# Compact floor cleaning robot

**Who needs it, and why**
- Cleaning contractors in schools, clinics and shops, where larger machines don't fit between the furniture. Dealers sell it, deliver it by van and service it.
- It drives itself, sweeps, vacuums and scrubs hard indoor floors, and is set going at a touchscreen.

**Cleaning**
- Scrub 300 mm wide; sweep 10 mm past its own side.
- 0.7 m/s.
- 7 litres of usable clean water, and take it back; 3 litres of dust. Allow for 10 kg of clean and 10 kg of dirty water.
- 4.5 hours per charge at 25.6 V, averaging 210 W.

**Size and site**
- At most 780 x 550 x 600 mm (length, width, height) over everything; 55 kg empty.
- Ramps of 1 in 8, full.
- Van transport: 2 g in any direction.

**Safety**
- IEC 63327.
- Emergency stop within 0.25 m on the level; hold on the ramp.
- Stop before stairs, forwards and in reverse.
- Notice a frontal touch of 15 N.

**Our existing dock, at the robot's rear**
- Drain: 19 mm bore, 231 mm above the floor, 16 mm left of centre.
- Fill: 236 mm up, 21 mm right of centre.
- Two charging pads: 171 mm up, 34 mm apart.

**Care**
- Cleaners take out the scrubbing brush, the litter and whatever gathers the dirty water without tools, and can empty dirty water away from the dock.
- With a flat battery, it can be pushed by hand for 10 minutes.

**Business**
- 2,000 a year.
- Works cost at most €2,800, for a dealer price near €9,000.
- We are a sheet metal and assembly shop. We have no welders, and our press brake stops at 3 mm steel. Mouldings are bought in.

# The design

**What the brief adds up to**

Full, I count 48 kg of robot and 20 kg of water: 68 kg, or 667 N. On a 1 in 8 ramp that pulls back with 83 N. Rolling takes about 13 N and the tools' drag about 24 N, so the wheels must push with 120 N.

**1. Water on top, battery at the bottom**

The dock's drain is 231 mm up, so dirty water runs out by itself only from a tank above that. Tanks under the drain would need a second pump. Between the frame walls (276 mm apart, 174 mm high) 20 litres would also be 416 mm long, and would take the room of the battery and the brush drive. So a shelf at 250 mm carries two tanks side by side, and the packs stand on the base.

Inside, each tank measures about 4.96 dm². The clean one works between sensors at 280 and 446 mm: 1.66 dm x 4.96 = 8.2 L. The dirty one stops the scrubbing 161 mm over its floor, at 7.9 L after the pipe inside. A ball float shuts the air off if that sensor fails.

**2. Wheels that leave room for the packs**

Two packs of 87 x 204 x 160 mm fill the middle, up to 102 mm either side. Inboard gearmotors would run into them. Hub motors end at 103 mm, and bring encoder and brake.

- Push: 2 x 5.5 N m / 0.0825 m = 133 N, against 120 N.
- Speed: 93 rpm on a 165 mm tyre gives 0.8 m/s.
- Spring brakes: 2 x 6 / 0.0825 = 145 N. They stop 68 kg from 0.8 m/s in 0.15 m, plus their delay.

**3. A ramp's foot must not lift the drive wheels**

The front caster touches the floor 219 mm ahead of the axle, or 249 mm when it swings forward. A rigid one would lift the nose by 27 to 31 mm at the ramp's foot, and the drive wheels would hang. A bought spring-loaded caster has 35 mm of travel. The weight lies between drive wheels and rear caster, so the nose may overhang a step while the robot stops.

**4. Stiffness without welding or thick bends**

Each wheel stands 53 mm outside its clamp. At 334 N that bends the base with 17.7 N m. A 50 mm strip of the 3 mm base, less its holes, would see 321 MPa and yield. A 50 x 6 mm flat bar underneath runs from clamp to clamp. At its weakest section, 30.8 mm wide, it sees 96 MPa, and 192 MPa at 2 g downward, under the 235 MPa of S235. It needs no bend.

Apart from a second flat bar under the handle, the rest of the frame is 2 and 3 mm steel, mostly laser cut, folded and screwed into press nuts. A cast chassis would save screws, but its tool weighs on the cost target at 2,000 a year.

**5. Two tools that follow the floor**

Brush head and squeegee share one pivot pin per side, under the axle. Each has the same 200 N screw actuator, whose rod only lifts. Lowered, it goes 5 mm further than the arm, and the tool floats.

- **Roller:** 76 x 330 mm. About 30 N on the floor with a friction of 0.4 needs 0.46 N m. The motor's 0.32 N m through a 2 to 1 belt gives 0.64, or about 0.6 after losses.
- **Hood:** an aluminium extrusion, because one section is hood, screw flange and stiffener along 332 mm.
- **Squeegee:** an arc round the middle of the drive axle. When the robot turns on the spot, the blades follow their own curve; a straight bar would swing its ends out. It is 398 mm wide, so it covers the roller's track. A spring adds 12 N.
- **Side brushes:** 130 mm across, 178 mm from the middle. They sweep to 243 mm, and the guard rollers end at 220.

**6. One fan for wet and dry**

A motorised valve connects a 15 kPa fan to the dirty tank or to the dust box. The bag measures about 123 x 184 x 177 mm inside, or 3.9 L after its standpipe. The exhaust leaves under the base, away from the electrics.

**7. Noticing people, walls and stairs**

Scanner and cameras slow the robot first. The bumper rests on two springs of 0.68 N/mm, squeezed by 5 mm. Its light barriers trip after 2 mm more: 2 x 7 x 0.68 = 9.5 N. Six sensors look for drops. The front pair is 260 mm ahead of the axle. The rear pair sees the floor 72 mm behind the caster, so reversing is limited to 0.3 m/s. A broken lead reads as a drop.

**8. Energy, leads and hoses**

- 25.6 V x 40 Ah = 1,024 Wh, or 4.9 h at 210 W.
- The stop button cuts the motor supply, and the wheel brakes close. A 5 Wh reserve can hold both brakes open (19 W) for 15 minutes.
- Most leads run in saddles inside the frame walls and cross them in grommets, clear of the wheels; the hub motors' leads come in through the hollow axles. Leads to the tools have slack.
- Both suction hoses are stretch hose, because the tools move. A drip tray under the joints in the tanks' floors covers the wiring below it.

**Making it**

- Covers: ABS, injection moulded, 3 mm walls with draft; top panel and lid in PC-ABS. Thermoforming has cheaper tools, but each cover would need trimming and glued-on bosses.
- Tanks: polyethylene, rotationally moulded, 5 mm walls. The tools are cheap at this volume, and the openings are bored or routed afterwards.
- Squeegee arm, carrier and strips: stainless sheet, since they live in dirty water.
- Pins, spacers and bearing holders: turned. Blades and gaskets: die cut.
- Bought: hub motors, casters, actuators, fan, pump, valves, packs, computer, sensors, screen and brushes.

**Putting it together**

1. Base with battery stops, axle bar and loose clamps; then the walls with fan, pump and fuses.
2. Nose plate with bumper and side brushes. Push the wheels in and tighten the clamps.
3. Squeegee actuator and arm; then the head and squeegee, built on the bench.
4. Rear caster, battery strap, shelf, rear bulkhead, the head's actuator, scanner, front caster and front bulkhead.
5. Electronics and harness, nose cover, front shell.
6. Tanks, dust box, and the deck with lid and screen.
7. Rear shell, packs, battery door, side panels, roller and litter tray.

**Service**

One thumb screw frees the roller, two thumb nuts free the squeegee, and the litter tray is a drawer. The packs come out behind the right side panel, through a door.

**Check against the brief**

- Scrubbing width: met, 330 mm. Reach past the side: met, 23 mm.
- Speed: met, 0.8 m/s where scanner and cameras both see the way clear; near glass doors and elsewhere it must be held to 0.3 m/s, which misses the 0.7 m/s and stays open.
- Clean water: met, 8.2 L. Water taken back: 7.9 L of room; how much the squeegee recovers is to be tested. Dust: met, 3.9 L.
- 10 kg in each tank: allowed for in the drive and axle sums; the shelf is to be tested.
- 25.6 V: met. 210 W and 4.5 h: to be tested; the sum leaves 8 %. The roller's 72 W and the fan's rated 200 W already exceed 210 W, so the fan must run below its rating; how far is to be worked out in a power budget.
- Size: met, 689 x 486 x 544 mm with brushes and stop button.
- Mass: met, 48 kg; harness and loose hoses add a little.
- Ramp: push and caster travel suffice; grip on wet floors is to be tested.
- Van, 2 g: downward, the axle bar holds. Sideways, tyres held at the floor would load it with 667 N x 70 mm = 47 N m, or 253 MPa: too much. The frame needs lashing points, which aren't in the model yet; the whole robot is to be tested.
- Stop in 0.25 m: 0.15 m plus delay, to be tested. Holding on the ramp: 145 N against 83 N, if the tyres grip.
- Stairs: to be tested, both ways.
- Touch: to be tested, at the corners too; the springs ask for 9.5 N at the middle, and friction comes on top.
- IEC 63327: to be tested.
- Dock positions: met; drain 231 mm up and 16 left, fill 236 up and 21 right, pads 171 up and 34 apart.
- Tool-free care: met. Emptying elsewhere: met, with a hose stowed under the lid. Pushing by hand: met by the sum, 15 minutes.
- Touchscreen: met, 192 x 120 mm, tilted to the rear.
- Yearly volume: the processes suit 2,000; capacity is to be confirmed.
- Cost: not costed; the parts list must be priced against €2,800 before release. The folded frame, rotationally moulded tanks and repeated actuator serve it.

**Trade-offs and open points**

- At 250 mL/min the water lasts 33 minutes, so a 4.5-hour shift needs several dock visits.
- The bumper pad is meant for a blow at 0.3 m/s (68 kg: 3.1 J), not at full speed. So the controller must hold the drive to 0.3 m/s near glass doors, which scanner and cameras look through and which must be marked on the map, and elsewhere unless scanner and cameras both see the way clear. This limit isn't in the model yet, and must be tested before release; cramped rooms take longer to clean. The buyer has still to be asked about that; a no means a thicker pad and more bumper travel.
- The litter tray holds only about a quarter of a litre.
- The raised hood passes the tyres by just 3 mm; the tolerances of yoke, pivots and tyres have yet to be added up.

design.py (build123d, millimetres) builds the pieces and their assembly, and ends with product, the parts list, where each made piece names the folder of its shop programs. Its other words: bodies: what moves as one, the first standing still; joins: how the copies of a body hold; joints: a tree, each at 0 in the pose drawn; stops: copies that meet at the end of a range; couples: gears, screws, belts and cables; followers: pushed along until they touch; rolls: how it runs on the floor; springs: their two ends; cables: drawn only; order: each copy with the way it comes from, and how far; show: about six seconds of the product at work; along: threaded on before the wire is fixed; carries: the load of its use; yearly: how many are made in a year; spec: the ratings, loads, sizes and flows of such a product; drives: what moves each axis; tools: tool points with their payload. Part 1 of 6:

FILE: design.py
"""Compact floor cleaning robot that sweeps, vacuums and scrubs: X forward, Y to its left, Z up from the floor."""
import functools
import math

from build123d import *


X, Y, Z = Vector(1, 0, 0), Vector(0, 1, 0), Vector(0, 0, 1)
SIDES = (1, -1)  # left, right
FAR = 700  # reach of a trimming cut

# ---------------------------------------------------------------- skin
WALL = 3  # of the covers
SEAM = 0.8  # gap between two covers
BOND = 0.15  # glue line round an inlay
CORNER, THIN_CORNER, ROOT = 1.5, 1, 0.7  # inside radii of mouldings: between walls of 3, between walls of 2, at ribs and ledges
WAIST_X, HALF_WIDTH = -107, 211  # widest place: the seams of lid and shells lie here
REAR_FULLNESS = 2.3
PLAN_DRAFT = 0.012  # taper of the plan from its axes, for the moulds
# height, rear end, front end, fullness of the front
BODY_ROWS = [(10, -310, 320, 2.9), (55, -314, 319, 2.9), (95, -317, 318, 2.85), (140, -318, 316, 2.8), (180, -318, 310, 2.68), (220, -318, 302, 2.6),
             (260, -318, 293, 2.57), (300, -318.3, 284, 2.57), (340, -318, 273, 2.57), (375, -318, 260, 2.58), (405, -318, 247, 2.6), (432, -318, 237, 2.63),
             (458, -318, 235, 2.66), (484, -318, 238, 2.68), (510, -318, 242, 2.7), (536, -318, 245, 2.7)]
NOSE_X, NOSE_FULLNESS, NOSE_BOW, NOSE_EDGE_Z = 336, 12, 16, 96
# height, share of the nose's plan in the body's: the shoulder over the bumper
SHOULDER_ROWS = [*((z, 1) for z in range(8, 97, 11)), (105, 0.975), (111, 0.9), (116, 0.75), (120, 0.57), (124, 0.39), (128, 0.23), (133, 0.1), (140, 0.025), (150, 0), (163, 0)]
STATIONS = [0, 9, 17, 24, 30, 35, 39, 43, 47, 51, 56, 62, 69, 76, 83, 90, 98, 108, 120, 133, 146, 158, 170]  # degrees round the plan
RIM_Z, RIM_SLOPE = 503, 0.04  # top edge of the shells at the waist; it rises to the front
RIM = Plane((WAIST_X, 0, RIM_Z), x_dir=(1, 0, RIM_SLOPE), z_dir=(-RIM_SLOPE, 0, 1))
TOP_REAR, TOP_FRONT, TOP_FULLNESS = -319, 249, 2.72
# x, crown height, half width of the flat, drop at 200 from the middle
CROWN_ROWS = [(-335, 501, 60, 24), (-300, 508, 60, 24), (-265, 513.5, 60, 24), (-220, 520.5, 60, 24), (-175, 527, 60, 24), (-135, 533, 58, 24), (-95, 538, 45, 25),
              (-50, 541, 25, 26), (0, 543, 5, 27), (60, 543.5, 0, 27), (120, 541, 0, 26), (180, 535.5, 0, 25), (225, 528.5, 0, 22), (265, 520.5, 0, 20)]
# x, z, corner radius: edge between the silver side panel and the dark shells
PANEL_EDGE = [(-247, 0), (-243, 170, 900), (-227, 340, 900), (-207, 465.3, 56), (-92, 466.7, 80), (26, 428, 110), (78, 352, 300), (164, 174, 56), (262, 158, 200), (400, 158)]
SKIRT_EDGE = [(-400, 92), (-247, 62), (-156, 53, 4), (-149, 73, 8), (-62, 68, 12), (-48, 43, 4), (76, 29, 10), (92, 29, 8), (116, 80, 25), (400, 80)]  # with the notches for squeegee and head
NOSE_SEAM_X, NOSE_SEAM_Z = 166, 134
SCOOP = Plane((82, -187, 203), x_dir=(1, 0.15, 0), z_dir=(0.15, -1, 0.2))  # floor of the recess for the wall-following sensor, right side
SCOOP_EDGE, SCOOP_FLARE = [(-62, -62), (-12, 0, 5), (12, 0, 5), (52, -62)], 25
LIGHT_X, LIGHT_Y, LIGHT_Z, LIGHT_CORNER = -205, 97, 483, 9  # front end, rear end and lower edge of a light strip
SCANNER_SLOT = [(172, 200.5, 10), (400, 198), (400, 235), (148, 232.3, 10)]
SCANNER_SILL, LIGHT_GATE = 199, (-296, 104, 482)  # the slot's lower edge at the front; the lowest place of a light strip
CAMERA_WINDOW = (-50, 50, 408, 444, 10)
LENS, LENS_D = Vector(284, 0, 300), 12  # colour camera
DOCK_PORTS = [(-37, 37, 212, 262, 8), (-37, 37, 150, 192, 8), (-37, 37, 97, 131, 8)]  # water, charging, switches
TRIM_EDGE = [(44, 93, 3), (44, 128, 6), (110, 128, 6), (114, 95, 3), (139, 93, 3), (139, 84, 3)]
# sealed modules in the shells: angle round the plan, height, (length, width, depth)
RANGE_SENSOR, CORNER_CAMERA, FILL_LAMP = (148, 363, (24, 9, 12)), (42, 306, (44, 13, 14)), (42, 253, (42, 14, 9))
WALL_SENSOR_AT = (83, 189, 195)
SCREEN = Plane((-198.5, 0, 521.5), x_dir=(1, 0, 0.15), z_dir=(-0.15, 0, 1))  # face of the glass
GLASS, DISPLAY, DISPLAY_BODY = (135, 214, 2), (120, 192), (125, 203, 6)
LID_GAP = 1.8
# Rails are bonded inside the shells' edges, and lie behind the seams: lap to each side, wall, glue line, lower end
LAP, LAP_WALL, LAP_GAP, LAP_FOOT = 10, 2.5, 0.2, 256
LAP_TONGUE = (WAIST_X - 14, WAIST_X + 12, 460, 498)  # behind the seam between the two shells: rear, front, bottom, top


def between(rows, at):
    """The row at that height, on straight lines between the given ones."""
    a, b = next(((a, b) for a, b in zip(rows, rows[1:]) if at <= b[0]), rows[-2:])
    return [u + (v - u) * (at - a[0]) / (b[0] - a[0]) for u, v in zip(a[1:], b[1:])]


def oval(angle, rear, front, fullness, half=HALF_WIDTH, bow=0):
    """A point of a plan outline; angle 0 is the front."""
    c, s = math.cos(math.radians(angle)), math.sin(math.radians(angle))
    reach, n = (front - WAIST_X, fullness) if c > 0 else (WAIST_X - rear, REAR_FULLNESS)
    r = (abs(c) ** n + abs(s) ** n) ** (-1 / n)
    u, v = r * c, r * s
    return Vector(WAIST_X + u * (reach - PLAN_DRAFT * half * abs(v) - bow * v * v * (c > 0)), v * (half - PLAN_DRAFT * reach * abs(u)))


def body_point(angle, z):
    return oval(angle, *between(BODY_ROWS, z)) + Z * z


def nose_point(angle, z, grow_x=0, grow_y=0):
    ahead = max(math.cos(math.radians(angle)), 0) ** 0.5
    flare = 0.025 * (NOSE_EDGE_Z - z) * ahead
    return oval(angle, between(BODY_ROWS, z)[0], NOSE_X + flare + grow_x, NOSE_FULLNESS, HALF_WIDTH + flare + 2.5 * ahead + grow_y, NOSE_BOW) + Z * z


def flank_point(angle, z):
    share = between(SHOULDER_ROWS, min(z, SHOULDER_ROWS[-1][0]))[0]
    return body_point(angle, z) * (1 - share) + nose_point(angle, z) * share


def ring(points):
    return Wire([Edge.make_spline(points, periodic=True, parameters=list(range(len(points) + 1)))])


ANGLES = [180, *(-a for a in reversed(STATIONS[1:])), *STATIONS]


def lofted(point, heights, inset):
    """The solid inside a surface, or the room that lies a wall's thickness further in."""
    grid = [[point(a, z) for a in ANGLES] for z in heights]
    rings = []
    for k, row in enumerate(grid):
        end = k in (0, len(grid) - 1)
        rise = [Z if end else (grid[k + 1][i] - p).normalized() + (p - grid[k - 1][i]).normalized() for i, p in enumerate(row)]
        run = [point(a + 2, heights[k]) - point(a - 2, heights[k]) for a in ANGLES]
        past = Z * (inset / 3 * end * (1 if k else -1))
        rings.append(ring([p - t.cross(u).normalized() * inset + past for p, t, u in zip(row, run, rise)]))
    return Solid.make_loft(rings)


@functools.cache
def tower(inset=0):
    """The dark body."""
    return lofted(body_point, [row[0] for row in BODY_ROWS], inset)


@functools.cache
def flank(inset=0):
    """The body with the shoulder and the nose."""
    return lofted(flank_point, [row[0] for row in SHOULDER_ROWS] + [row[0] for row in BODY_ROWS[4:-2]], inset)


@functools.cache
def crown(inset=0):
    """All that lies under the top's surface."""
    wide, foot, sections = 240 + inset, 440 - inset, []
    for x, z, flat, drop in CROWN_ROWS:
        arch = Edge.make_spline([Vector(x, y, z - inset - drop * (max(abs(y) - flat, 0) / (200 - flat)) ** 2) for y in (wide * k / 8 for k in range(-8, 9))], parameters=list(range(17)))
        sections.append(Wire([arch, *Wire.make_polygon([arch @ 1, (x, wide, foot), (x, -wide, foot), arch @ 0], close=False).edges()]))
    return Solid.make_loft(sections)


@functools.cache
def brim(inset=0):
    """The top's oval edge, which leans in from the rim."""
    def level(rise):
        less = inset + 0.2 * rise
        points = [oval(a, TOP_REAR + less, TOP_FRONT - less, TOP_FULLNESS, HALF_WIDTH + 1.5 - less) for a in ANGLES]
        return ring([p + Z * (RIM_Z + RIM_SLOPE * (p.X - WAIST_X) + rise) for p in points])
    return Solid.make_loft([level(-4 - inset), level(50 + inset)], ruled=True)


# ---------------------------------------------------------------- sketches and features that the pieces share
def front_plane(x):
    """Sketch in y, z; extrusions run forward."""
    return Plane.YZ.offset(x)


def side_plane(y):
    """Sketch in x, z; extrusions run to the right (-y)."""
    return Plane.XZ.offset(-y)


def level_plane(z):
    return Plane.XY.offset(z)


def outline(plane, corners, grow=0):
    """A polygon; a third number rounds that corner."""
    with BuildSketch(plane) as sketch:
        turn = sum(a[0] * b[1] - b[0] * a[1] for a, b in zip(corners, [*corners[1:], corners[0]]))
        Polygon(*[c[:2] for c in (corners if turn > 0 else corners[::-1])], align=None)
        for corner in corners:
            if len(corner) > 2 and corner[2]:
                fillet(sketch.vertices().sort_by_distance((*corner[:2], 0))[0], corner[2])
        if grow:
            offset(amount=grow, kind=Kind.INTERSECTION)
    return sketch.sketch


def span(u0, u1, v0, v1, radius=0):
    return [(u0, v0, radius), (u1, v0, radius), (u1, v1, radius), (u0, v1, radius)]


def both_halves(corners, axis=1):
    """An outline from its half; axis 1 mirrors the second number, axis 0 the first."""
    return corners + [tuple(-v if k == axis else v for k, v in enumerate(c)) for c in reversed(corners)]


def stadium(plane, length, width):
    with BuildSketch(plane) as sketch:
        SlotOverall(length, width)
    return sketch.sketch


def disc(at, along, diameter):
    with BuildSketch(Plane(at, z_dir=along)) as sketch:
        Circle(diameter / 2)
    return sketch.sketch


def prism(plane, corners, depth, mode=Mode.ADD, grow=0, taper=0):
    return extrude(outline(plane, corners, grow), depth, dir=plane.z_dir, taper=taper, mode=mode)


def block(x0, x1, y0, y1, z0, z1, radius=0, mode=Mode.ADD):
    return prism(level_plane(min(z0, z1)), span(x0, x1, y0, y1, radius), abs(z1 - z0), mode)


def rods(places, along, diameter, length, mode=Mode.ADD, draft=0):
    """Round bosses or pins from each place; with draft they widen as they go."""
    wide = diameter / 2 + length * math.tan(math.radians(draft))
    planes = [Plane(p, z_dir=along) for p in places]
    add([Solid.make_cone(diameter / 2, wide, length, p) if draft else Solid.make_cylinder(diameter / 2, length, p) for p in planes], mode=mode)


def holes(places, along, diameter, depth, draft=0):
    rods(places, along, diameter, depth, Mode.SUBTRACT, draft)


def turned(profile, mode=Mode.ADD, at=(0, 0, 0), along=Z):
    """A body of revolution from its (radius, height) outline."""
    plane = Plane(at, z_dir=along)
    return revolve(outline(Plane(at, x_dir=plane.x_dir, z_dir=-plane.y_dir), profile), Axis(at, along), mode=mode)


def creases(body):
    """The edges at which two faces meet at an angle, each with the difference of their normals."""
    normals = {}
    for face in body.faces():
        for edge in face.edges():
            normals.setdefault(edge, []).append(face.normal_at(edge @ 0.5))
    return {edge: a - b[0] for edge, (a, *b) in normals.items() if b and a.get_angle(b[0]) > 30}


def inside_corners(body, shortest=0):
    return ShapeList(edge for edge, across in creases(body).items() if edge.length > shortest and body.is_inside(edge @ 0.5 + across * 0.1))


def break_edges(sheet, t):
    """Both rims of a sheet's outline, and of the windows that take a hand; holes stay square for their press nuts."""
    skins = [face for face in sheet.faces() if face.area > t * face.outer_wire().length / 2]
    rims = {edge for face in skins for wire in (face.outer_wire(), *(w for w in face.inner_wires() if w.length > 300)) for edge in wire.edges()}
    burrs = []
    for edge, across in creases(sheet).items():
        if edge in rims:
            section = Face.make_rect(2 * EDGE_BREAK, EDGE_BREAK * math.sqrt(2), Plane(edge @ 0.5, x_dir=across, z_dir=edge % 0.5))
            if edge.geom_type == GeomType.LINE:
                burrs.append(Solid.extrude(section.translate(edge @ 0 - edge @ 0.5), edge @ 1 - edge @ 0))
            else:
                axis, turn = Axis(edge.arc_center, edge.normal()), math.degrees(edge.length / edge.radius)
                burrs.append(Solid.revolve(section.rotate(axis, -turn / 2), turn, axis))
    add(burrs, mode=Mode.SUBTRACT)


def only(builder):
    """The piece that a builder holds, without offcuts."""
    return Part() + max(builder.solids(), key=lambda s: s.volume)


def silver_zone(grow=0, y0=-FAR / 2, y1=FAR / 2):
    """All that lies inside the side panels' edge."""
    return Solid.extrude(outline(side_plane(y0), [*PANEL_EDGE, (400, 0)], grow).face(), Y * (y1 - y0))


def under_skirt():
    return Solid.extrude(outline(side_plane(-FAR / 2), [*SKIRT_EDGE, (400, -20), (-400, -20)]).face(), Y * FAR)


def nose_zone(grow=0):
    return Solid.extrude(outline(side_plane(-FAR / 2), span(NOSE_SEAM_X - grow, 400, 0, NOSE_SEAM_Z + grow)).face(), Y * FAR)


def over_rim(lift=0):
    return Solid.make_box(2 * FAR, FAR, 100, Plane(RIM.from_local_coords((-FAR, -FAR / 2, lift)), RIM.x_dir, RIM.z_dir))


def fold(start, end, leg_a, leg_b, t):
    """A bend in sheet along its outer corner, from which both legs run; the inner radius is one thickness."""
    start, end, normal = Vector(start), Vector(end), leg_a.cross(leg_b).normalized()
    turn = 180 - leg_a.get_angle(leg_b)
    centre = (start if (end - start).dot(normal) > 0 else end) + (leg_a + leg_b) * (2 * t / math.sin(math.radians(turn)))
    plane = Plane(centre, x_dir=normal.cross(leg_b), z_dir=normal)
    add(Solid.make_cylinder(2 * t, (end - start).length, plane, turn) - Solid.make_cylinder(t, (end - start).length, plane))


def pairs(*points):
    """Each point on the left, then on the right."""
    return [Vector(x, s * y, z) for x, y, z in points for s in SIDES]


def moved(points, x=None, y=None, z=None):
    """The same pattern in another plane."""
    return [Vector(*(u if v is None else v for u, v in zip(p, (x, y, z)))) for p in points]


def polar(radius, angles, z=0):
    return [Vector(radius * math.cos(math.radians(a)), radius * math.sin(math.radians(a)), z) for a in angles]


def seat(at, out):
    """Places a piece with its z along out."""
    out = Vector(out)
    return Location(Plane(at, x_dir=X if abs(out.X) < 1e-6 else Z.cross(out), z_dir=out))


def on_skin(module, side):
    angle, z, _ = module
    along = body_point(side * angle + 2, z) - body_point(side * angle - 2, z)
    return Plane(body_point(side * angle, z), x_dir=along, z_dir=along.cross(Z))


def socket(module, side, past=30):
    """The opening for a sealed module."""
    length, width, _ = module[2]
    return Solid.extrude(stadium(on_skin(module, side).offset(-8), length + 2 * BOND, width + 2 * BOND).face(), on_skin(module, side).z_dir * past)


# ---------------------------------------------------------------- frame
PLATE, SHEET, STRAP = 3, 2, 2  # thicknesses of steel
EDGE_BREAK = 0.3  # brushed onto the sheets that a hand meets under the robot
M3_FREE, M4_FREE, M5_FREE, M6_FREE, STANDOFF_HOLE, PILOT = 3.4, 4.5, 5.5, 6.6, 4.2, 3.4  # PILOT: for a 4.2 tapping screw
PRESS_NUT_HOLE, BAR = 5.4, 6  # for a self-clinching M4 nut (an M3 one takes the standoff's hole); thickness of flat bar
BOSS, COUNTERSINK = 8, 6.9  # across a moulded screw boss; for ISO 10642 M3
BASE_Z, SHELF_Z, DECK_Z = 73, 250, 482  # undersides
BASE_TOP, SHELF_TOP, DECK_TOP = BASE_Z + PLATE, SHELF_Z + SHEET, DECK_Z + SHEET
WALL_Y, LEG_Y = 138, 188  # inner faces of the frame walls and the deck's legs
WALL_OUT, LEG_OUT = WALL_Y + SHEET, LEG_Y + SHEET
REAR_X, FRONT_X, LUG_X = -292, 205, 262  # rear faces of the bulkheads; front face of the shelf's lugs
BASE_FLANGES, WALL_FLANGE, WALL_FOOT, LEG_SPAN, BULKHEAD_HALF = [(-224, -148), (-49, 2), (58, 80)], (-200, 165), (216, 268), (-170, 44), 88
BULKHEAD_TAB, BULKHEAD_EAR = (40, 60), (99, 86, 115)  # the ears carry the nuts of the trim's screws: half width, from, to
WALL_SCREWS = [Vector(x, WALL_OUT, 90) for x in (-212, -162, -36, -12, 69)]
FOOT_SCREWS = pairs(*((x, 124, BASE_TOP + SHEET) for x in (224, 242, 260)))
SHELF_SCREWS = pairs((-185, 152, SHELF_TOP), (-20, 152, SHELF_TOP), (150, 152, SHELF_TOP))
REAR_FOOT_SCREWS, REAR_SHELF_SCREWS = pairs((-277, 66, BASE_Z)), pairs((REAR_X, 66, 236))
FRONT_FOOT_SCREWS = pairs((219, 72, SHELF_TOP + SHEET))
LEG_SCREWS = [Vector(x, LEG_OUT, 265) for x in (-155, 28)]
TRIM_SCREWS = pairs(*((REAR_X, 90, z) for z in (94, 107)))
# Rear shell and side panels come off for service: a few screws from outside, and ball studs that snap into rubber grommets in the frame.
SHELL_STUDS, PANEL_STUDS = pairs(*((REAR_X, 79, z) for z in (290, 450))), [Vector(150, WALL_OUT, 176), Vector(216, WALL_OUT, 146)]
STUD_HOLE, STUD_NECK, STUD_STAND, STUD_THREAD = 10, 5, 4, 7  # STUD_STAND: from the frame to a stud's boss
BROW_SCREWS, CHIN_SCREWS = pairs((FRONT_X, 66, 464)), pairs((LUG_X - SHEET, 56, 276))
PANEL_SCREWS, PANEL_FLOOR, PANEL_HOLE = [Vector(-89, LEG_OUT, 445), Vector(-231, WALL_OUT, 76)], 2.5, 4
LAP_SCREWS, LAP_EAR = [Vector(-108, LEG_OUT, 456), Vector(-40, LEG_OUT, 440)], 16  # they hold the front shell's arms to the deck's legs, behind the side panels
NOSE_SCREWS = pairs((300, 165, BASE_Z))
TOP_SCREWS = pairs((-150, 164, DECK_Z), (-281, 48, DECK_Z))
HARNESS_HOLE, CONTROLLER_WAYS = 26, [Vector(-230, WALL_Y, z) for z in (135, 170, 205)]
WALL_WAYS = {1: [*CONTROLLER_WAYS, Vector(122, WALL_Y, 184), Vector(130, WALL_Y, 219)], -1: [Vector(-232, WALL_Y, 205), Vector(130, WALL_Y, 219)]}
SHELF_WAYS, DECK_WAY = pairs((138, 120, SHELF_Z)), Vector(-225, 0, DECK_Z)

# ---------------------------------------------------------------- running gear
AXLE_X, WHEEL_R, TYRE_WIDTH, TRACK = 30, 82.5, 45, 340
AXLE_D, AXLE_FLATS, AXLE_END_Y, AXLE_LEAD_Y = 17, 13, 103, 134
CLAMP_Y, CLAMP_SIZE, CLAMP_PITCH, CLAMP_GAP = 117, (44, 26, 24), 32, 1
AXLE_BEAM, AXLE_SLOT = (50, 268), (22, 44)  # the beam carries the wheels' moment from clamp to clamp; the slot in a wall passes axle and lead
AXLE_BEAM_SCREWS, BRACKET_PITCH = pairs((AXLE_X, 60, BASE_TOP)), 12
BRACKET_SCREWS = pairs(*((AXLE_X + s * BRACKET_PITCH / 2, CLAMP_Y, BASE_Z - BAR - SHEET) for s in SIDES))
CLAMP_SCREWS = pairs(*((AXLE_X + s * CLAMP_PITCH / 2, CLAMP_Y, BASE_Z - BAR - SHEET) for s in SIDES))
CASTERS, CASTER_R, CASTER_TRAIL, CASTER_PITCH, CASTER_PLATE = [Vector(264, 0, BASE_Z), Vector(-260, 0, BASE_Z)], 25, 15, 38, 2.5
CASTER_TRAVEL, PLUNGER_SPRING = 35, (29, 99)  # the spring's ends over the caster's flange
CASTER_WELL, BRIDGE_Z, BRIDGE = 80, 93, (28, 42, 66)  # the wheel rises through the nose plate, under a bridge: half its length, its span and its width
CASTER_SEATS = [Vector(CASTERS[0].X, 0, BRIDGE_Z), CASTERS[1]]
BRIDGE_SCREWS = pairs(*((CASTERS[0].X + s * 14, 56, BASE_TOP + SHEET) for s in SIDES))
CASTER_HOLES = [Vector(a * CASTER_PITCH / 2, b * CASTER_PITCH / 2, -CASTER_PLATE) for a in SIDES for b in SIDES]
CASTER_SCREWS = [c + h for c in CASTER_SEATS for h in CASTER_HOLES]
# Two packs in parallel. They slide out to the right through a door behind the tyre; the front one is first drawn back into the rear one's place.
BATTERY, BATTERY_PLAY, BATTERY_BAY = (87, 204, 160), 0.5, Vector(-54.5, 0, BASE_TOP)
BATTERIES = [BATTERY_BAY - X * (s * (BATTERY[0] / 2 + BATTERY_PLAY)) for s in SIDES]  # rear, front
BATTERY_END, BATTERY_SOCKET = BATTERY[1] / 2 + BATTERY_PLAY, (44, 8, 122, 148)  # the socket on a pack's right end: width, reach, from, to
BATTERY_WINDOW = span(-144, -53, BASE_TOP - 0.5, 240, 2)
DOOR_OUTLINE = [(-210, 100, 3), (-150, 100, 3), (-150, 82), (-54, 82), (-54, 128, 5), (-38, 140, 5), (-38, 243, 3), (-210, 243, 3)]
DOOR_OUT, DOOR_TAB = WALL_OUT + SHEET, (-140, -57)  # the tab reaches in, and is the rear pack's stop
DOOR_SCREWS = [Vector(-45, -DOOR_OUT, z) for z in (148, 230)]
STRAP_PLACE, STRAP_WIDTH, STRAP_HALF = Location((BATTERY_BAY.X, 10, 0), (0, 0, -90)), 60, BATTERY[0] + 2 * BATTERY_PLAY
STRAP_REACH = (STRAP_HALF + 36, STRAP_HALF + 23)  # the front foot reaches past the axle beam
BATTERY_PAD, BATTERY_PAD_OUTLINE = 6, span(-10, 10, -80, 80, 3)
STRAP_TOP = BASE_TOP + BATTERY[2] + 4 + STRAP  # it squeezes the foam pad by a third
STRAP_HOLES = [Vector(x, s * (reach - 8), BASE_TOP + STRAP) for s, reach in zip(SIDES, STRAP_REACH) for x in (-18, 18)]
STRAP_SCREWS = [(STRAP_PLACE * Pos(h)).position for h in STRAP_HOLES]
BATTERY_STOP, BATTERY_STOP_HOLES = (22, 25, 22), pairs((14, 15, SHEET))  # an angle at each side: foot, half its length, height
BATTERY_STOPS = [Location((x, s * BATTERY_END, BASE_TOP), (0, 0, 90 * s)) for x, s in zip((BATTERY_BAY.X, -24), SIDES)]
BATTERY_STOP_SCREWS = [(place * Pos(h)).position for place in BATTERY_STOPS for h in BATTERY_STOP_HOLES]

# ---------------------------------------------------------------- lifts
PIVOT, PIN_D, BUSH_D, BUSH_FLANGE, BUSH_LENGTH = Vector(AXLE_X, 0, 46), 8, 12, 4.8, 14.7
CLEVIS_HALF = 17  # to the outside of a pivot bracket's ears
YOKE_Y, ARM_Y = CLAMP_Y - 8, CLAMP_Y + 10  # outer faces of the head's and the squeegee's arms
LIFT_STROKE, LIFT_BODY, LIFT_REACH, LIFT_ROD = 20, (30, 44, 88), 46, 8  # the lowered rod stays clear of the hood when a ramp lifts the head
LIFT_FLOAT = 5  # the rods go so much further down: the head rides on the floor by its weight, the squeegee by its weight and a spring
PENNY_WASHER = (4.3, 20, 1.2)  # the foot of a lift's rod, and the keeper of the bumper
HEAD_LIFT, SQUEEGEE_LIFT = Vector(160, 25, SHELF_Z - LIFT_BODY[2]), Vector(-158, -45, BASE_TOP)
LIFT_HOLES = pairs((0, 16, 0))
HEAD_LIFT_SCREWS, SQUEEGEE_LIFT_SCREWS = moved([HEAD_LIFT + h for h in LIFT_HOLES], z=SHELF_TOP), moved([SQUEEGEE_LIFT + h for h in LIFT_HOLES], z=BASE_Z)

# ---------------------------------------------------------------- roller head
ROLLER_R, ROLLER_LENGTH = 38, 330
ROLLER = Vector(162, 0, ROLLER_R)
HOOD_REAR, HOOD_FRONT, HOOD_TOP, HOOD_HALF = 122, 209, 83, 166  # the raised hood stays 3 off the tyres
HOOD_SECTION = [(HOOD_REAR, 56), (HOOD_REAR, HOOD_TOP), (HOOD_FRONT, HOOD_TOP), (HOOD_FRONT, 14), (201, 14), (201, 34), (206, 40), (206, 57), (186, 79), (141, 79), (131, 64), (125.5, 56)]
END_Y, END_FOOT = HOOD_HALF + PLATE, 7
END_SCREWS = [Vector(127.5, END_Y, 77.5), Vector(203, END_Y, 77), Vector(205, END_Y, 26)]
DOWELS, DOWEL_DEPTH = [Vector(126.5, -HOOD_HALF, 64), Vector(204.5, -HOOD_HALF, 66)], 7.5  # the idler plate hangs on these, and one thumb screw keeps it there
HOLDER_D, HOLDER_LENGTH, HOLDER_PILOT, FACE_HOLES = 40, 12, 22, polar(15.5, (90, 210, 330))
BEARING_608 = (8, 22, 7, 12.5)  # bore, outside, width, inner ring
BEARING_Y = HOOD_HALF - HOLDER_LENGTH
DOG_D, DOG_LENGTH, DOG_FLAT, STUB_LENGTH, STUB_FLAT = 11, 14, 4, 26.8, 3
BELT_PITCH, BELT_WIDTH, BELT_Y, BELT_CENTRES, PULLEY_TEETH = 3, 9, END_Y + 2, 76.1, (32, 16)  # HTD 225-3M
BELT_SETTING = 1.2  # the motor slides so far in its slots
PULLEY_R = [round(n * BELT_PITCH / math.tau - 0.38, 1) for n in PULLEY_TEETH]
MOTOR = ROLLER + Vector(-math.sin(math.radians(9)), 0, math.cos(math.radians(9))) * BELT_CENTRES
COVER_SCREWS, COVER_DEPTH, COVER_WALL, COVER_RADII = [Vector(134, END_Y + 2, 62), Vector(180, END_Y + 2, 84)], 15, 2, (21.5, 11.9)
RAIL_WALL, RAIL_HALF, RAIL_PLAY, RAIL_FOOT = 2, 142, 0.25, 43.5  # the litter tray's rail lies between yoke and hood
YOKE_X, YOKE_LOW = HOOD_REAR - RAIL_WALL, 57  # front face and lower edge of the yoke's web
YOKE_SCREWS = pairs((YOKE_X - SHEET, 25, 75), (YOKE_X - SHEET, 88, 75))
# The litter tray is a drawer as wide as the roller. It pulls out to the right, between tyre and idler plate and under the side panel's notch.
TRAY_HALF, TRAY_WALL, TRAY_DRAFT = HOOD_HALF - 0.3, 2, 1
TRAY_FRONT, TRAY_FLOOR, TRAY_ROOF, TRAY_MOUTH = 130, 6, 43, [(130, 12.5), (120, 30)]
TRAY_BACK = [(74, 5), (86, 13), (96, 22), (105, 32), (112.5, 44)]  # it passes the tyre with the head raised, too
TRAY_HOOK = (116, 120, 54)  # rear, front and top of the edge that it hangs by
TRAY_MAGNET, MAGNET_D, TRAY_TAB = Vector(112, HOOD_HALF, 20), 12, (27, 13, 39)  # the pull tab: reach, from, to
LIP_SECTION = [(138.8, 3), (126.5, 17), (125, 15.7), (130, 10), (119, 10), (119, 8.25), (131.7, 8.03), (136.1, 3)]  # a ramp from just over the floor, and a kerb that keeps the litter in
# The head lands on two skids when the bristles have bent by 2.5; the lip then stands 0.9 off the floor.
SKID, SKID_OUTLINE = 5, both_halves([(22, 16, 2), (22, 9, 2), (10, 2.5, 10)], 0)
SKID_X, SKID_HOLES = ROLLER.X + 2, [Vector(s * 14, 11.5, SKID) for s in SIDES]
SKID_PLACES = [Location(Plane((SKID_X, s * END_Y, 0), x_dir=X * -s, z_dir=Y * s)) for s in SIDES]
SKID_SCREWS = [(place * Pos(h)).position for place in SKID_PLACES for h in SKID_HOLES]
DRY_PORT, PIPE_D, PIPE_BORE = Vector(168, -7, HOOD_TOP), 25, 21
# The spray bar wets the whole roller with a row of jets, each through its own hole in the hood.
SPRAY, SPRAY_D, SPRAY_WALL, SPRAY_HALF = Vector(188, 0, HOOD_TOP + 7), 8, 1, 163
JET_D, JET_WAY, JET_PITCH, JET_COUNT = 0.6, 5, 20, 16
JETS = [Vector(0, (k - (JET_COUNT - 1) / 2) * JET_PITCH, 0) for k in range(JET_COUNT)]
SPRAY_CLIPS, SPRAY_CLIP_HOLE = pairs((SPRAY.X, 100, SPRAY.Z)), Vector(12, 0, HOOD_TOP + 2 - SPRAY.Z)
SPRAY_SCREWS, SPRAY_INLET = [p + SPRAY_CLIP_HOLE for p in SPRAY_CLIPS], SPRAY + Vector(-16, -SPRAY_HALF - 6, 0)

# ---------------------------------------------------------------- squeegee: an arc round the middle of the drive axle
HOLDER_RADII, HOLDER_Z, SQUEEGEE_ARC = (214, 240), (10, 28), 56
BLADE, BLADE_HEIGHT, STRIP, STRIP_Z = 1.5, 27, 1, (12, 26)  # the blades fold under about 12 N
BLADE_SCREW_ANGLES, BLADE_SCREW_Z = [s * a for a in (9, 28, 46) for s in SIDES], 19
CARRIER_TOP = HOLDER_Z[1] + SHEET
SQUEEGEE_MID = sum(HOLDER_RADII) / 2


def on_arc(radius, angle, z=0):
    return Vector(AXLE_X - radius * math.cos(math.radians(angle)), radius * math.sin(math.radians(angle)), z)


CARRIER_SCREWS = [on_arc(SQUEEGEE_MID, s * a, CARRIER_TOP) for a in (18, 52) for s in SIDES]
STUDS = [on_arc(SQUEEGEE_MID, s * 45, HOLDER_Z[1]) for s in SIDES]  # their thumb nuts lie just inside the side panels' notches
WET_PORT, WET_PORT_TOP = on_arc(SQUEEGEE_MID, 0, HOLDER_Z[1]), 46
END_SEAL_OUTLINE = span(HOLDER_RADII[0] - BLADE, HOLDER_RADII[1] + BLADE, 0.5, BLADE_HEIGHT, 1)
PRESS_SPRING, PRESS_SPRING_AT = (14, 1, 11, 77), Vector(SQUEEGEE_LIFT.X, SQUEEGEE_LIFT.Y, CARRIER_TOP + SHEET)  # outside, wire, coils, free length: 12 N on the floor, 19 N raised
PRESS_SPRING_FITTED = SQUEEGEE_LIFT.Z - PRESS_SPRING_AT.Z
SMALL_WHEEL_R, SMALL_WHEEL_WIDTH, SPACER_D, SPACER_LENGTH = 15, 8, 7, 8.4
GUARD_ROLLERS, SUPPORT_WHEELS = pairs((-100, 205, CARRIER_TOP)), pairs((-209, 112, SMALL_WHEEL_R + 1.5))  # the wheels land when the blades have bent by 1.5

# ---------------------------------------------------------------- nose
BRUSHES, BRUSH_R, BRUSH_KNEE = pairs((256, 178, BASE_Z)), 65, 44  # the tufts meet the floor at the knee
POD_R, POD_DEPTH, POD_BOSSES, POD_MOTOR_HOLES = 41, 34, polar(29, (30, 150, 270)), polar(14, (0, 180))
POD_SEAT, POD_WELL_R = 18, 20  # the motor's face under the nose plate; the brush's hub lies in a well, clear of a ramp
POD_PLACES = [Location(p, (0, 0, 0 if p.Y > 0 else 180)) for p in BRUSHES]
POD_SCREWS = [(place * Pos(b + Z * PLATE)).position for place in POD_PLACES for b in POD_BOSSES]
BUMPER_Z, BUMPER_END, BUMPER_TRAVEL, BUMPER_BAND = (BASE_TOP, 108), 194, 5, 3
BUMPER_PAD, BUMPER_PAD_END = (10, 2), 296  # integral-skin foam on the band, which takes up a blow: thickness ahead and at the sides, rear end
BUMPER_GAP, WING_GAP, NOSE_PLATE_X = 0.6, 3, 326  # to the nose cover, pushed in and at the sides; the plate's edge takes the blow
BUMPER_RIB = (NOSE_PLATE_X + BUMPER_TRAVEL, 62)  # rear face, half length
BUMPER_GUIDES, BUMPER_SPRINGS, BUMPER_SWITCHES = pairs((303, 82, BASE_TOP)), pairs((297, 55, BASE_Z + PLATE / 2)), pairs((276, 106, BASE_TOP))
GUIDE_LENGTH, FLAG_X = WALL + 0.4, 285  # the guides' windows widen, so that a corner swings in; the flags cut the light barriers after 2 of the 5 mm
SPRING_D, SPRING_WIRE, SPRING_FITTED, SPRING_FREE = 8, 0.7, 20, 25
# Four look down, ahead of the front caster and outside each tyre's track. Two stand in tabs of the base plate, and see the floor 72 behind the rear caster, clear of the shell's skirt
CLIFF_TAB_X, CLIFF_TAB_Y, CLIFF_TAB_LENGTH, CLIFF_TILT = -250, (91, 125), 28, 45
CLIFF_TAB_WAY = Vector(-math.cos(math.radians(CLIFF_TILT)), 0, math.sin(math.radians(CLIFF_TILT)))
CLIFF_TABS = [Plane(p, x_dir=Y, z_dir=CLIFF_TAB_WAY.cross(Y)) for p in pairs((CLIFF_TAB_X, sum(CLIFF_TAB_Y) / 2, BASE_Z))]
CLIFF_SENSORS = [Plane(p, x_dir=X, z_dir=-Z) for p in pairs((290, 138, BASE_Z), (200, 198, BASE_Z))]
CLIFF_SENSORS += [Plane(tab.origin + CLIFF_TAB_WAY * 17, x_dir=Y, z_dir=tab.z_dir) for tab in CLIFF_TABS]
SCANNER, SCANNER_D, SCAN_Z, SCANNER_TONGUE = Vector(246, 0, SHELF_Z), 64, 216, (270, 38)  # the shelf's tongue: front, half width
SCANNER_SCREWS = [SCANNER + p for p in polar(22, (60, 180, 300), SHEET)]
CAMERA_SCREWS = pairs((FRONT_X, 22.5, 426))

# ---------------------------------------------------------------- water and air
PAD, PAD_OUTLINE, TANK_BLOCK_OUTLINE, GASKET = 3, span(-10, 10, -75, 75, 3), span(-20, 20, -16, 0, 1), 3
PADS = [Vector(x, y, SHELF_TOP) for x, y in [(-130, 92), (-130, -92), (20, 92), (20, -92), (-262, 0), (66, 0), (136, 0)]]
TANK_Z, TANK_WALL, TANK_EDGE = (SHELF_TOP + PAD, 470), 5, 12
TANK_PLAN = [(48, 3, 22), (48, 182, 22), (-196, 182, 40), (-284, 74, 30), (-284, 3, 22)]
NECK, NECK_D, NECK_TOP, NECK_BORE = Vector(-15, -92, TANK_Z[1]), 64, 496, 50  # of the clean tank
HATCH, HATCH_TOP, HATCH_LIP = (-62, 34, 18, 168), 489, 7  # the waste tank's opening takes a hand
FLOAT, FLOAT_D, FLOAT_CAGE, FLOAT_Z = Vector(-10, 124, HATCH_TOP + WALL), 32, 40, (389, 445)  # the ball's rest and its seat: it shuts the air off at 8.4 L, 22 under the riser's mouth
FLOAT_TRAVEL = round(FLOAT_Z[1] - FLOAT_Z[0] - FLOAT_D / 2 - math.sqrt(FLOAT_D ** 2 - PIPE_BORE ** 2) / 2, 2)
TANK_BLOCKS, TANK_BLOCK = pairs((-122, 158, DECK_Z), (-122, 40, DECK_Z)), 12  # foam, squeezed by a quarter
OVERFLOW, OVERFLOW_D, OVERFLOW_DROP = NECK + Vector(NECK_D / 2, 0, 7), 8, Vector(60, -126, SHELF_Z)  # under the cap; its tube vents the clean tank, passes 2 L/min, and ends under the robot
RISER, RISER_Z, GROMMET_HOLE, BUNG_HOLE = Vector(WET_PORT.X, 38, TANK_Z[0]), (226, 452), 32, 14
DRY_RISER = Vector(DRY_PORT.X, -75, RISER_Z[0] + 6)  # its foot stands to one side of the hood's port: the hose's S-bend gives the head its travel
AIR_PORT, HOSE_BEND = FLOAT + Vector(16, 0, 15.5), 40  # where the air elbow begins, in the float valve's outlet
RISER_COLLAR = (36, 222, 225)  # of the socket on the wet riser, which is shut in between the tank and the drip tray's chimney: across, from, to
FILL_BUNG, OUTLET_BUNG, DRAIN = (Vector(x, y, TANK_Z[0]) for x, y in [(-178, -28), (-215, -66), (-226, 88)])
DRAIN_BORE, DRAIN_BARB, DRAIN_THREAD = 19, 22.2, 26  # as wide as the squeegee's port: what came in goes out
DRAIN_GRIP, DRAIN_REACH, CLAMP_BAND = 16, 30, 7  # of the hose on each barb; of the elbow's barb; width of a hose clamp
TUBE_Z, TUBE_D, COLLET_D, COLLET_DEPTH, BUNG_REACH = 236, 8, 14, 10, 17  # the clean water runs in tubes with push-fit collets
FAN, FAN_R, FAN_Y, BOBBIN = Vector(100, 0, 197), 46, (-123, -22), 15
FAN_SCREWS = [Vector(FAN.X + p.X, -WALL_OUT, FAN.Z + p.Y) for p in polar(30, (90, 210, 330))]
EXHAUST, MUFFLER_R, MUFFLER_MOUTH = Vector(76, -60, 140), 20, 60  # the damp air leaves under the base plate
AIR_SOCKET, AIR_SOCKET_HOLE, AIR_SOCKET_STOP = Vector(FAN.X, FLOAT.Y, DECK_Z), 29, (-8, -11)  # the air elbow plugs in from above, so that the hatch's lid lifts straight off
DIVERTER, DIVERTER_HALF = Vector(FAN.X, 30, SHELF_Z), 24
SPIGOT_SEAL = DIVERTER - Z * 6
DIVERTER_SCREWS = [DIVERTER + Vector(s * 18, s * 18, SHEET) for s in SIDES]
DUST_BOX, DUST_WALL, DUST_FLANGE = (54, 195, 101, TANK_Z[0], DECK_Z - 1), 3, 7  # rear, front, half width at the rim, bottom, top; the flange lies under the deck
PUMP, VALVE = Vector(-215, -118, 150), Vector(-165, -122, 125)
PUMP_SCREWS, VALVE_SCREWS = [Vector(PUMP.X, -WALL_OUT, PUMP.Z + s * 22) for s in SIDES], [Vector(VALVE.X, -WALL_OUT, VALVE.Z + s * 9) for s in SIDES]
DRAIN_COUPLING, FILL_COUPLING = Vector(REAR_X, 16, 231), Vector(REAR_X, -21, TUBE_Z)
INLET_VALVE, INLET_VALVE_HALF = Vector(-233, (FILL_COUPLING.Y + FILL_BUNG.Y) / 2, SHELF_Z), (16, 13)  # it shuts when the clean tank is full, or without current
INLET_VALVE_SCREWS = [INLET_VALVE + Vector(s * 10, 0, SHEET) for s in SIDES]
INLET_PORTS = [Vector(INLET_VALVE.X - s * (INLET_VALVE_HALF[0] + 9), p.Y, TUBE_Z) for s, p in zip(SIDES, (FILL_COUPLING, FILL_BUNG))]
# The drip tray lies under all joints of the tanks and couplings, over the wiring, and drains under the robot.
DRIP_PLAN, DRIP_Z, DRIP_WALL = span(REAR_X + SHEET + 0.5, -152, -92, 112, 8), (197, 213), 2
DRIP_POSTS, DRIP_POST_D, DRIP_CHIMNEY = [*pairs((-277, 41, SHELF_Z)), Vector(-164, 0, SHELF_Z)], 12.4, 31
DRIP_DRAIN, DRIP_SPIGOT = Vector(-258, -66, DRIP_Z[0]), (9, 6, 14)  # outside, bore, length
VALVE_OUTLET = VALVE + Vector(0, 6, -24)
FEED_WAY, TUBE_HOLE = Vector(VALVE_OUTLET.X + 1, VALVE_OUTLET.Y + 1, BASE_Z), 14  # the tube to the spray bar runs under the base plate
# The hand drain hose is stowed under the lid. Its spigot opens the drain coupling as the dock's does.
HAND_HOSE, HAND_HOSE_LENGTH = Vector(-95, -148, DECK_TOP + 3 + PIPE_D / 2), 240
HOSE_CLIPS, HOSE_CLIP_HOLE = [Vector(x, HAND_HOSE.Y, DECK_TOP) for x in (-58, 90)], Vector(0, 20, 3)
HOSE_CLIP_SCREWS = [p + HOSE_CLIP_HOLE for p in HOSE_CLIPS]

# ---------------------------------------------------------------- electrics
BOARD, STANDOFF = 1.6, 8
CONTROLLER, CONTROLLER_SIZE = Vector(-138, WALL_Y + STANDOFF, 168), (150, 120)
CONTROLLER_HOLES = [Vector(a * (CONTROLLER_SIZE[0] / 2 - 5), b * (CONTROLLER_SIZE[1] / 2 - 5), 0) for a in (1, 0, -1) for b in SIDES]
SOCKETS = {"head": (-54, 51), "squeegee": (-35, 51), "left brush": (-16, 51), "right brush": (15, 51), "diverter": (32, 51), "stop": (54, 51),
           "battery": (67, 22), "computer": (67, 4), "screen": (68, -10), "scanner": (68, -28),
           "pump": (-67, 28), "valve": (-67, 15), "contactor": (-67, 2), "inlet": (-67, -11), "lights": (-67, -24), "lamps": (-67, -37),
           "tank sensors": (-30, 10), "nose sensors": (-53, -51), "body sensors": (-29, -51), "roller": (-11, -51), "fan": (12, -51), "wheel bus": (45, -51), "computer bus": (58, -51)}
CONTROLLER_POSTS = [Vector(CONTROLLER.X + h.X, WALL_Y, CONTROLLER.Z + h.Y) for h in CONTROLLER_HOLES]
CONTROLLER_COVER, COVER_SLANT = (-250, -57, 102, 234, 35), (24, 19)  # rear, front, bottom, top, depth; its rear edge follows the shell
CONTROLLER_COVER_SCREWS = [Vector(-240, WALL_OUT + COVER_WALL, 95), Vector(-50, WALL_OUT + COVER_WALL, 166)]
LIGHT_BOARD_SIZE, LIGHT_SOCKET, LIGHT_BOARD_HOLES = (90, 20), (0, -4), [Vector(s * 40, 0, 0) for s in SIDES]
LIGHT_BOARDS = [Location((-243, s * 139, DECK_Z + STANDOFF), (0, 0, 90 - s * 47)) for s in SIDES]
LIGHT_POSTS = [(place * Pos(h - Z * STANDOFF)).position for place in LIGHT_BOARDS for h in LIGHT_BOARD_HOLES]
DRIVER, DRIVER_SCREWS = (-30, 90, 178, 238), [Vector(x, WALL_OUT + 2, 208) for x in (-37, 97)]
COMPUTER = (-195, -75, 108, 228)
COMPUTER_SCREWS = [Vector(x, -DOOR_OUT - 6, z) for x in (COMPUTER[0] - 7, COMPUTER[1] + 7) for z in (COMPUTER[2] + 8, COMPUTER[3] - 8)]  # it rides on the battery door, which its rear screws hold too
SPEAKER = Vector(8, -WALL_OUT, 205)
SPEAKER_SCREWS = [SPEAKER + Vector(s * 32, -2, 0) for s in SIDES]
CONTACTOR, BREAKERS, BUSBAR = (Vector(x, WALL_Y, z) for x, z in [(-172, 135), (-100, 198), (-100, 120)])
FUSE, CHARGE_GUARD, UNIT_PITCH = Vector(-232, -WALL_OUT, 160), Vector(-232, -WALL_OUT, 108), 24  # both fuses lie behind the right side panel
RELAY_SCREWS = [p + Vector(s * UNIT_PITCH / 2, SHEET, 0) for p in (CONTACTOR, BREAKERS, BUSBAR) for s in SIDES]
FUSE_SCREWS = [p + Vector(0, SHEET, s * UNIT_PITCH / 2) for p in (FUSE, CHARGE_GUARD) for s in SIDES]
RELEASE_SWITCH, BRAKE_RESERVE = Vector(134, 134, DECK_TOP), Vector(86, 166, SHELF_TOP)  # the switch under the lid opens both wheel brakes, so that the robot can be wheeled by hand
RESERVE_SCREWS = [BRAKE_RESERVE + Vector(s * UNIT_PITCH / 2, 0, -SHEET) for s in SIDES]
CONTACTS = Vector(REAR_X, 0, 171)
CONTACT_SCREWS, CONTACT_PADS = pairs((REAR_X + SHEET, 29, CONTACTS.Z)), pairs((REAR_X - 16, 17, CONTACTS.Z))
STOP_BUTTON, MAIN_SWITCH, STOP_HOLE, SWITCH_HOLE = Vector(REAR_X, -17, 114), Vector(REAR_X, 19, 114), 22.3, 16.2  # IEC 60947-5-1, 22 and 16 mm
STOP_HEAD = (30, 42)  # across, and over the bulkhead: the whole head stands outside the shell, latched too
LEVEL_SENSORS = [Vector(TANK_PLAN[0][0], y, z) for y, z in ((140, 421), (-146, 280), (-146, 446))]  # in the tanks' front walls: waste full at 8 L, clean empty at 1 L, clean full at 9.2 L

# ---------------------------------------------------------------- lid
HINGES, LID_RANGE, NECK_RADII, HINGE_PAD_Z = pairs((-142, 116, 518)), 90, (39, 45), 514
HINGE_FOOT_HOLES, HINGE_PAD_HOLES = [Vector(x, y, DECK_TOP + 3 - HINGES[0].Z) for x, y in ((-34, 0), (19, 12.5), (19, -12.5))], [Vector(x, 0, HINGE_PAD_Z - 6 - HINGES[0].Z) for x in (54, 94)]
HINGE_SCREWS, LID_SCREWS = ([h + p for h in HINGES for p in pattern] for pattern in (HINGE_FOOT_HOLES, HINGE_PAD_HOLES))
HANDLE_SCREWS, HANDLE_D, HANDLE_HEIGHT, HANDLE_BEND = pairs((-84, 60, DECK_Z - BAR)), 10, 33, 15
HANDLE_BEAM, BEAM_SCREWS = (30, 360), pairs((HANDLE_SCREWS[0].X, 170, DECK_TOP))  # it takes the handle's pull out to the deck's legs

# ================================================================ covers
def light_zone(side, grow=0):
    """The notch for a light strip."""
    lengthwise = outline(side_plane(side * FAR / 2), [(-400, LIGHT_Z - 2), (LIGHT_X, LIGHT_Z + 0.5, LIGHT_CORNER), (LIGHT_X, 560), (-400, 560)], grow)
    across = outline(front_plane(-FAR / 2), [(side * LIGHT_Y, LIGHT_Z - 1.2, LIGHT_CORNER), (side * 300, LIGHT_Z - 3), (side * 300, 570), (side * LIGHT_Y, 570)], grow)
    return Solid.extrude(lengthwise.face(), Y * -side * FAR / 2) & Solid.extrude(across.face(), X * FAR / 2)


def scanner_zone(grow=0):
    return Solid.extrude(outline(side_plane(-FAR / 2), SCANNER_SLOT, grow).face(), Y * FAR)


def boss_pins(places, along, length):
    """Screw bosses that start on a frame face and run into the skin."""
    return [Solid.make_cone(BOSS / 2, BOSS / 2 + length * 0.012, length, Plane(p, z_dir=along)) for p in places]


def pilot_holes(places, along, depth):
    rods(places, along, PILOT, depth, Mode.SUBTRACT, -0.55)


def gate_pockets(*gates):
    # room under an inlay's edge for the stump of its gate, filled by the glue
    for x, y, z in gates:
        prism(front_plane(x - 10), span(y - 2.5, y + 2.5, z - 0.7, z + 1, 0.4), 20, Mode.SUBTRACT)


def make_rear_shell():
    with BuildPart() as shell:
        add(tower())
        block(-400, WAIST_X - SEAM / 2, -300, 300, 30, 600, mode=Mode.INTERSECT)
        add([over_rim(), under_skirt()], mode=Mode.SUBTRACT)
        add(silver_zone(SEAM), mode=Mode.SUBTRACT)
        feet = moved(SHELL_STUDS, x=REAR_X - STUD_STAND)
        add(tower(WALL) - boss_pins(feet, -X, 30), mode=Mode.SUBTRACT)
        pilot_holes(feet, -X, STUD_THREAD + 1)
        add([light_zone(s, BOND) for s in SIDES] + [socket(RANGE_SENSOR, s) for s in SIDES], mode=Mode.SUBTRACT)
        for port in DOCK_PORTS:
            prism(front_plane(-330), span(*port), 30, Mode.SUBTRACT)
        prism(front_plane(-330), both_halves(TRIM_EDGE, 0), 80, Mode.SUBTRACT, BOND)
        gate_pockets(body_point(180, TRIM_EDGE[-1][1]), *pairs(LIGHT_GATE))
    return only(shell)


def make_front_shell(drilled=True):
    with BuildPart() as shell:
        add(tower())
        block(WAIST_X + SEAM / 2, 400, -300, 300, 100, 600, mode=Mode.INTERSECT)
        add([over_rim(), silver_zone(SEAM)], mode=Mode.SUBTRACT)
        brow, chin = moved(BROW_SCREWS, x=FRONT_X + SHEET), moved(CHIN_SCREWS, x=LUG_X)
        add(tower(WALL) - boss_pins(brow + chin, X, 35), mode=Mode.SUBTRACT)
        pilot_holes(brow + chin, X, 17)
        add([scanner_zone(BOND)] + [socket(module, s) for module in (CORNER_CAMERA, FILL_LAMP) for s in SIDES], mode=Mode.SUBTRACT)
        prism(front_plane(210), span(*CAMERA_WINDOW), 60, Mode.SUBTRACT, BOND)
        gate_pockets(body_point(0, SCANNER_SILL), body_point(0, CAMERA_WINDOW[2]))
        if drilled:
            holes([LENS + X * 10], -X, LENS_D, 20)
    return only(shell)


def inlay(zone):
    """A piece that lies flush in the dark shells."""
    with BuildPart() as piece:
        add(tower())
        add(zone, mode=Mode.INTERSECT)
        add([tower(WALL), over_rim()], mode=Mode.SUBTRACT)
    return only(piece)


def make_right_light_strip():
    return inlay(light_zone(-1))


def make_left_light_strip():
    return mirror(make_right_light_strip(), Plane.XZ)


def make_scanner_window():
    return inlay(scanner_zone())


def make_camera_window():
    return inlay(Solid.extrude(outline(front_plane(210), span(*CAMERA_WINDOW)).face(), X * 60))


def screw_cups(seats, out):
    """They reach from the skin to the frame, each round a screw that is driven from outside."""
    return [Solid.make_cone(5, 5.7, 55, Plane(p, z_dir=out)) for p in seats]


def screw_wells(seats, out):
    add([Solid.make_cone(3.1, 3.6, 50, Plane(p + out * PANEL_FLOOR, z_dir=out)) for p in seats], mode=Mode.SUBTRACT)
    holes(seats, out, PANEL_HOLE, PANEL_FLOOR + 1)


def make_rear_trim():
    with BuildPart() as trim:
        add(tower())
        prism(front_plane(-330), both_halves(TRIM_EDGE, 0), 80, Mode.INTERSECT)
        add(tower(WALL) - screw_cups(TRIM_SCREWS, -X), mode=Mode.SUBTRACT)
        screw_wells(TRIM_SCREWS, -X)
    return only(trim)


def scoop(inset=0):
    """The recess in the right side panel."""
    floor = outline(SCOOP.offset(-inset), SCOOP_EDGE, 0.65 * inset)
    mouth = outline(SCOOP.offset(30), SCOOP_EDGE, 0.65 * inset + (30 + inset) * math.tan(math.radians(SCOOP_FLARE)))
    return Solid.make_loft([floor.wire(), mouth.wire()], ruled=True)


def make_right_side_panel():
    seats, feet = [Vector(p.X, -p.Y, p.Z) for p in PANEL_SCREWS], moved(PANEL_STUDS, y=-WALL_OUT - STUD_STAND)
    with BuildPart() as panel:
        add(flank())
        add(silver_zone(0, -300, -SEAM / 2), mode=Mode.INTERSECT)
        add([under_skirt(), nose_zone(SEAM), scoop()], mode=Mode.SUBTRACT)
        add(flank(WALL) - [scoop(WALL), *screw_cups(seats, -Y), *boss_pins(feet, -Y, 55)], mode=Mode.SUBTRACT)
        screw_wells(seats, -Y)
        for foot, depth in zip(feet, (36, 17)):
            pilot_holes([foot], -Y, depth)
        extrude(stadium(Plane((WALL_SENSOR_AT[0], -175, WALL_SENSOR_AT[2]), x_dir=X, z_dir=-Y), *(v + 2 * BOND for v in RANGE_SENSOR[2][:2])), 30, mode=Mode.SUBTRACT)
    return only(panel)


def make_left_side_panel():
    return mirror(make_right_side_panel(), Plane.XZ)


def seam_rail(x0, x1, seats=(), tongue=None):
    """A strip inside a shell's right edge, which reaches on behind the side panel."""
    plane = side_plane(-100)
    with BuildSketch(plane) as band:
        for grow, mode in ((LAP + SEAM, Mode.ADD), (-LAP, Mode.SUBTRACT)):
            add(outline(Plane.XY, [*PANEL_EDGE, (400, 0)], grow), mode=mode)
        add(outline(Plane.XY, span(x0, x1, LAP_FOOT, RIM_Z)), mode=Mode.INTERSECT)
        if tongue:
            add(outline(Plane.XY, span(*tongue)))
            with Locations([(p.X, p.Z) for p in seats]):
                Circle(LAP_EAR / 2)
    with BuildPart() as rail:
        add(tower(WALL + LAP_GAP))
        extrude(band.sketch, 150, dir=-Y, mode=Mode.INTERSECT)
        add(tower(WALL + LAP_GAP + LAP_WALL) - screw_cups(seats, -Y) if seats else tower(WALL + LAP_GAP + LAP_WALL), mode=Mode.SUBTRACT)
        if seats:
            screw_wells(seats, -Y)
    return only(rail)


def make_right_front_rail():
    return seam_rail(LAP_TONGUE[0], 400, moved(LAP_SCREWS, y=-LEG_OUT), LAP_TONGUE)


def make_left_front_rail():
    return mirror(make_right_front_rail(), Plane.XZ)


def make_right_rear_rail():
    return seam_rail(-400, LAP_TONGUE[0] - SEAM)


def make_left_rear_rail():
    return mirror(make_right_rear_rail(), Plane.XZ)


def make_nose_cover():
    with BuildPart() as cover:
        add(flank())
        add(nose_zone(), mode=Mode.INTERSECT)
        add(under_skirt(), mode=Mode.SUBTRACT)
        feet = moved(NOSE_SCREWS, z=BASE_TOP)
        add(flank(WALL) - boss_pins(feet, Z, 60), mode=Mode.SUBTRACT)
        add(boss_pins(feet, Z, 10))
        pilot_holes(feet, Z, 36)
    return only(cover)


def top_room(inset):
    return brim(inset) & crown(inset)


def top_hollow():
    """The room under top panel and lid, rounded where the crown meets the brim."""
    room = top_room(WALL).solid()
    return room.fillet(CORNER, room.faces().sort_by(Axis.Z)[-1].edges())


def screen_pocket(grow=0):
    """The flat seat of the glass."""
    length, width, thick = GLASS
    pocket = Solid.extrude(outline(SCREEN.offset(-thick - BOND - grow), span(-length / 2, length / 2, -width / 2, width / 2, 3), 0.6 + grow).face(), Z * 15)
    return pocket.fillet(ROOT + grow / 3, pocket.faces().sort_by(Axis(SCREEN.origin, SCREEN.z_dir))[0].edges())
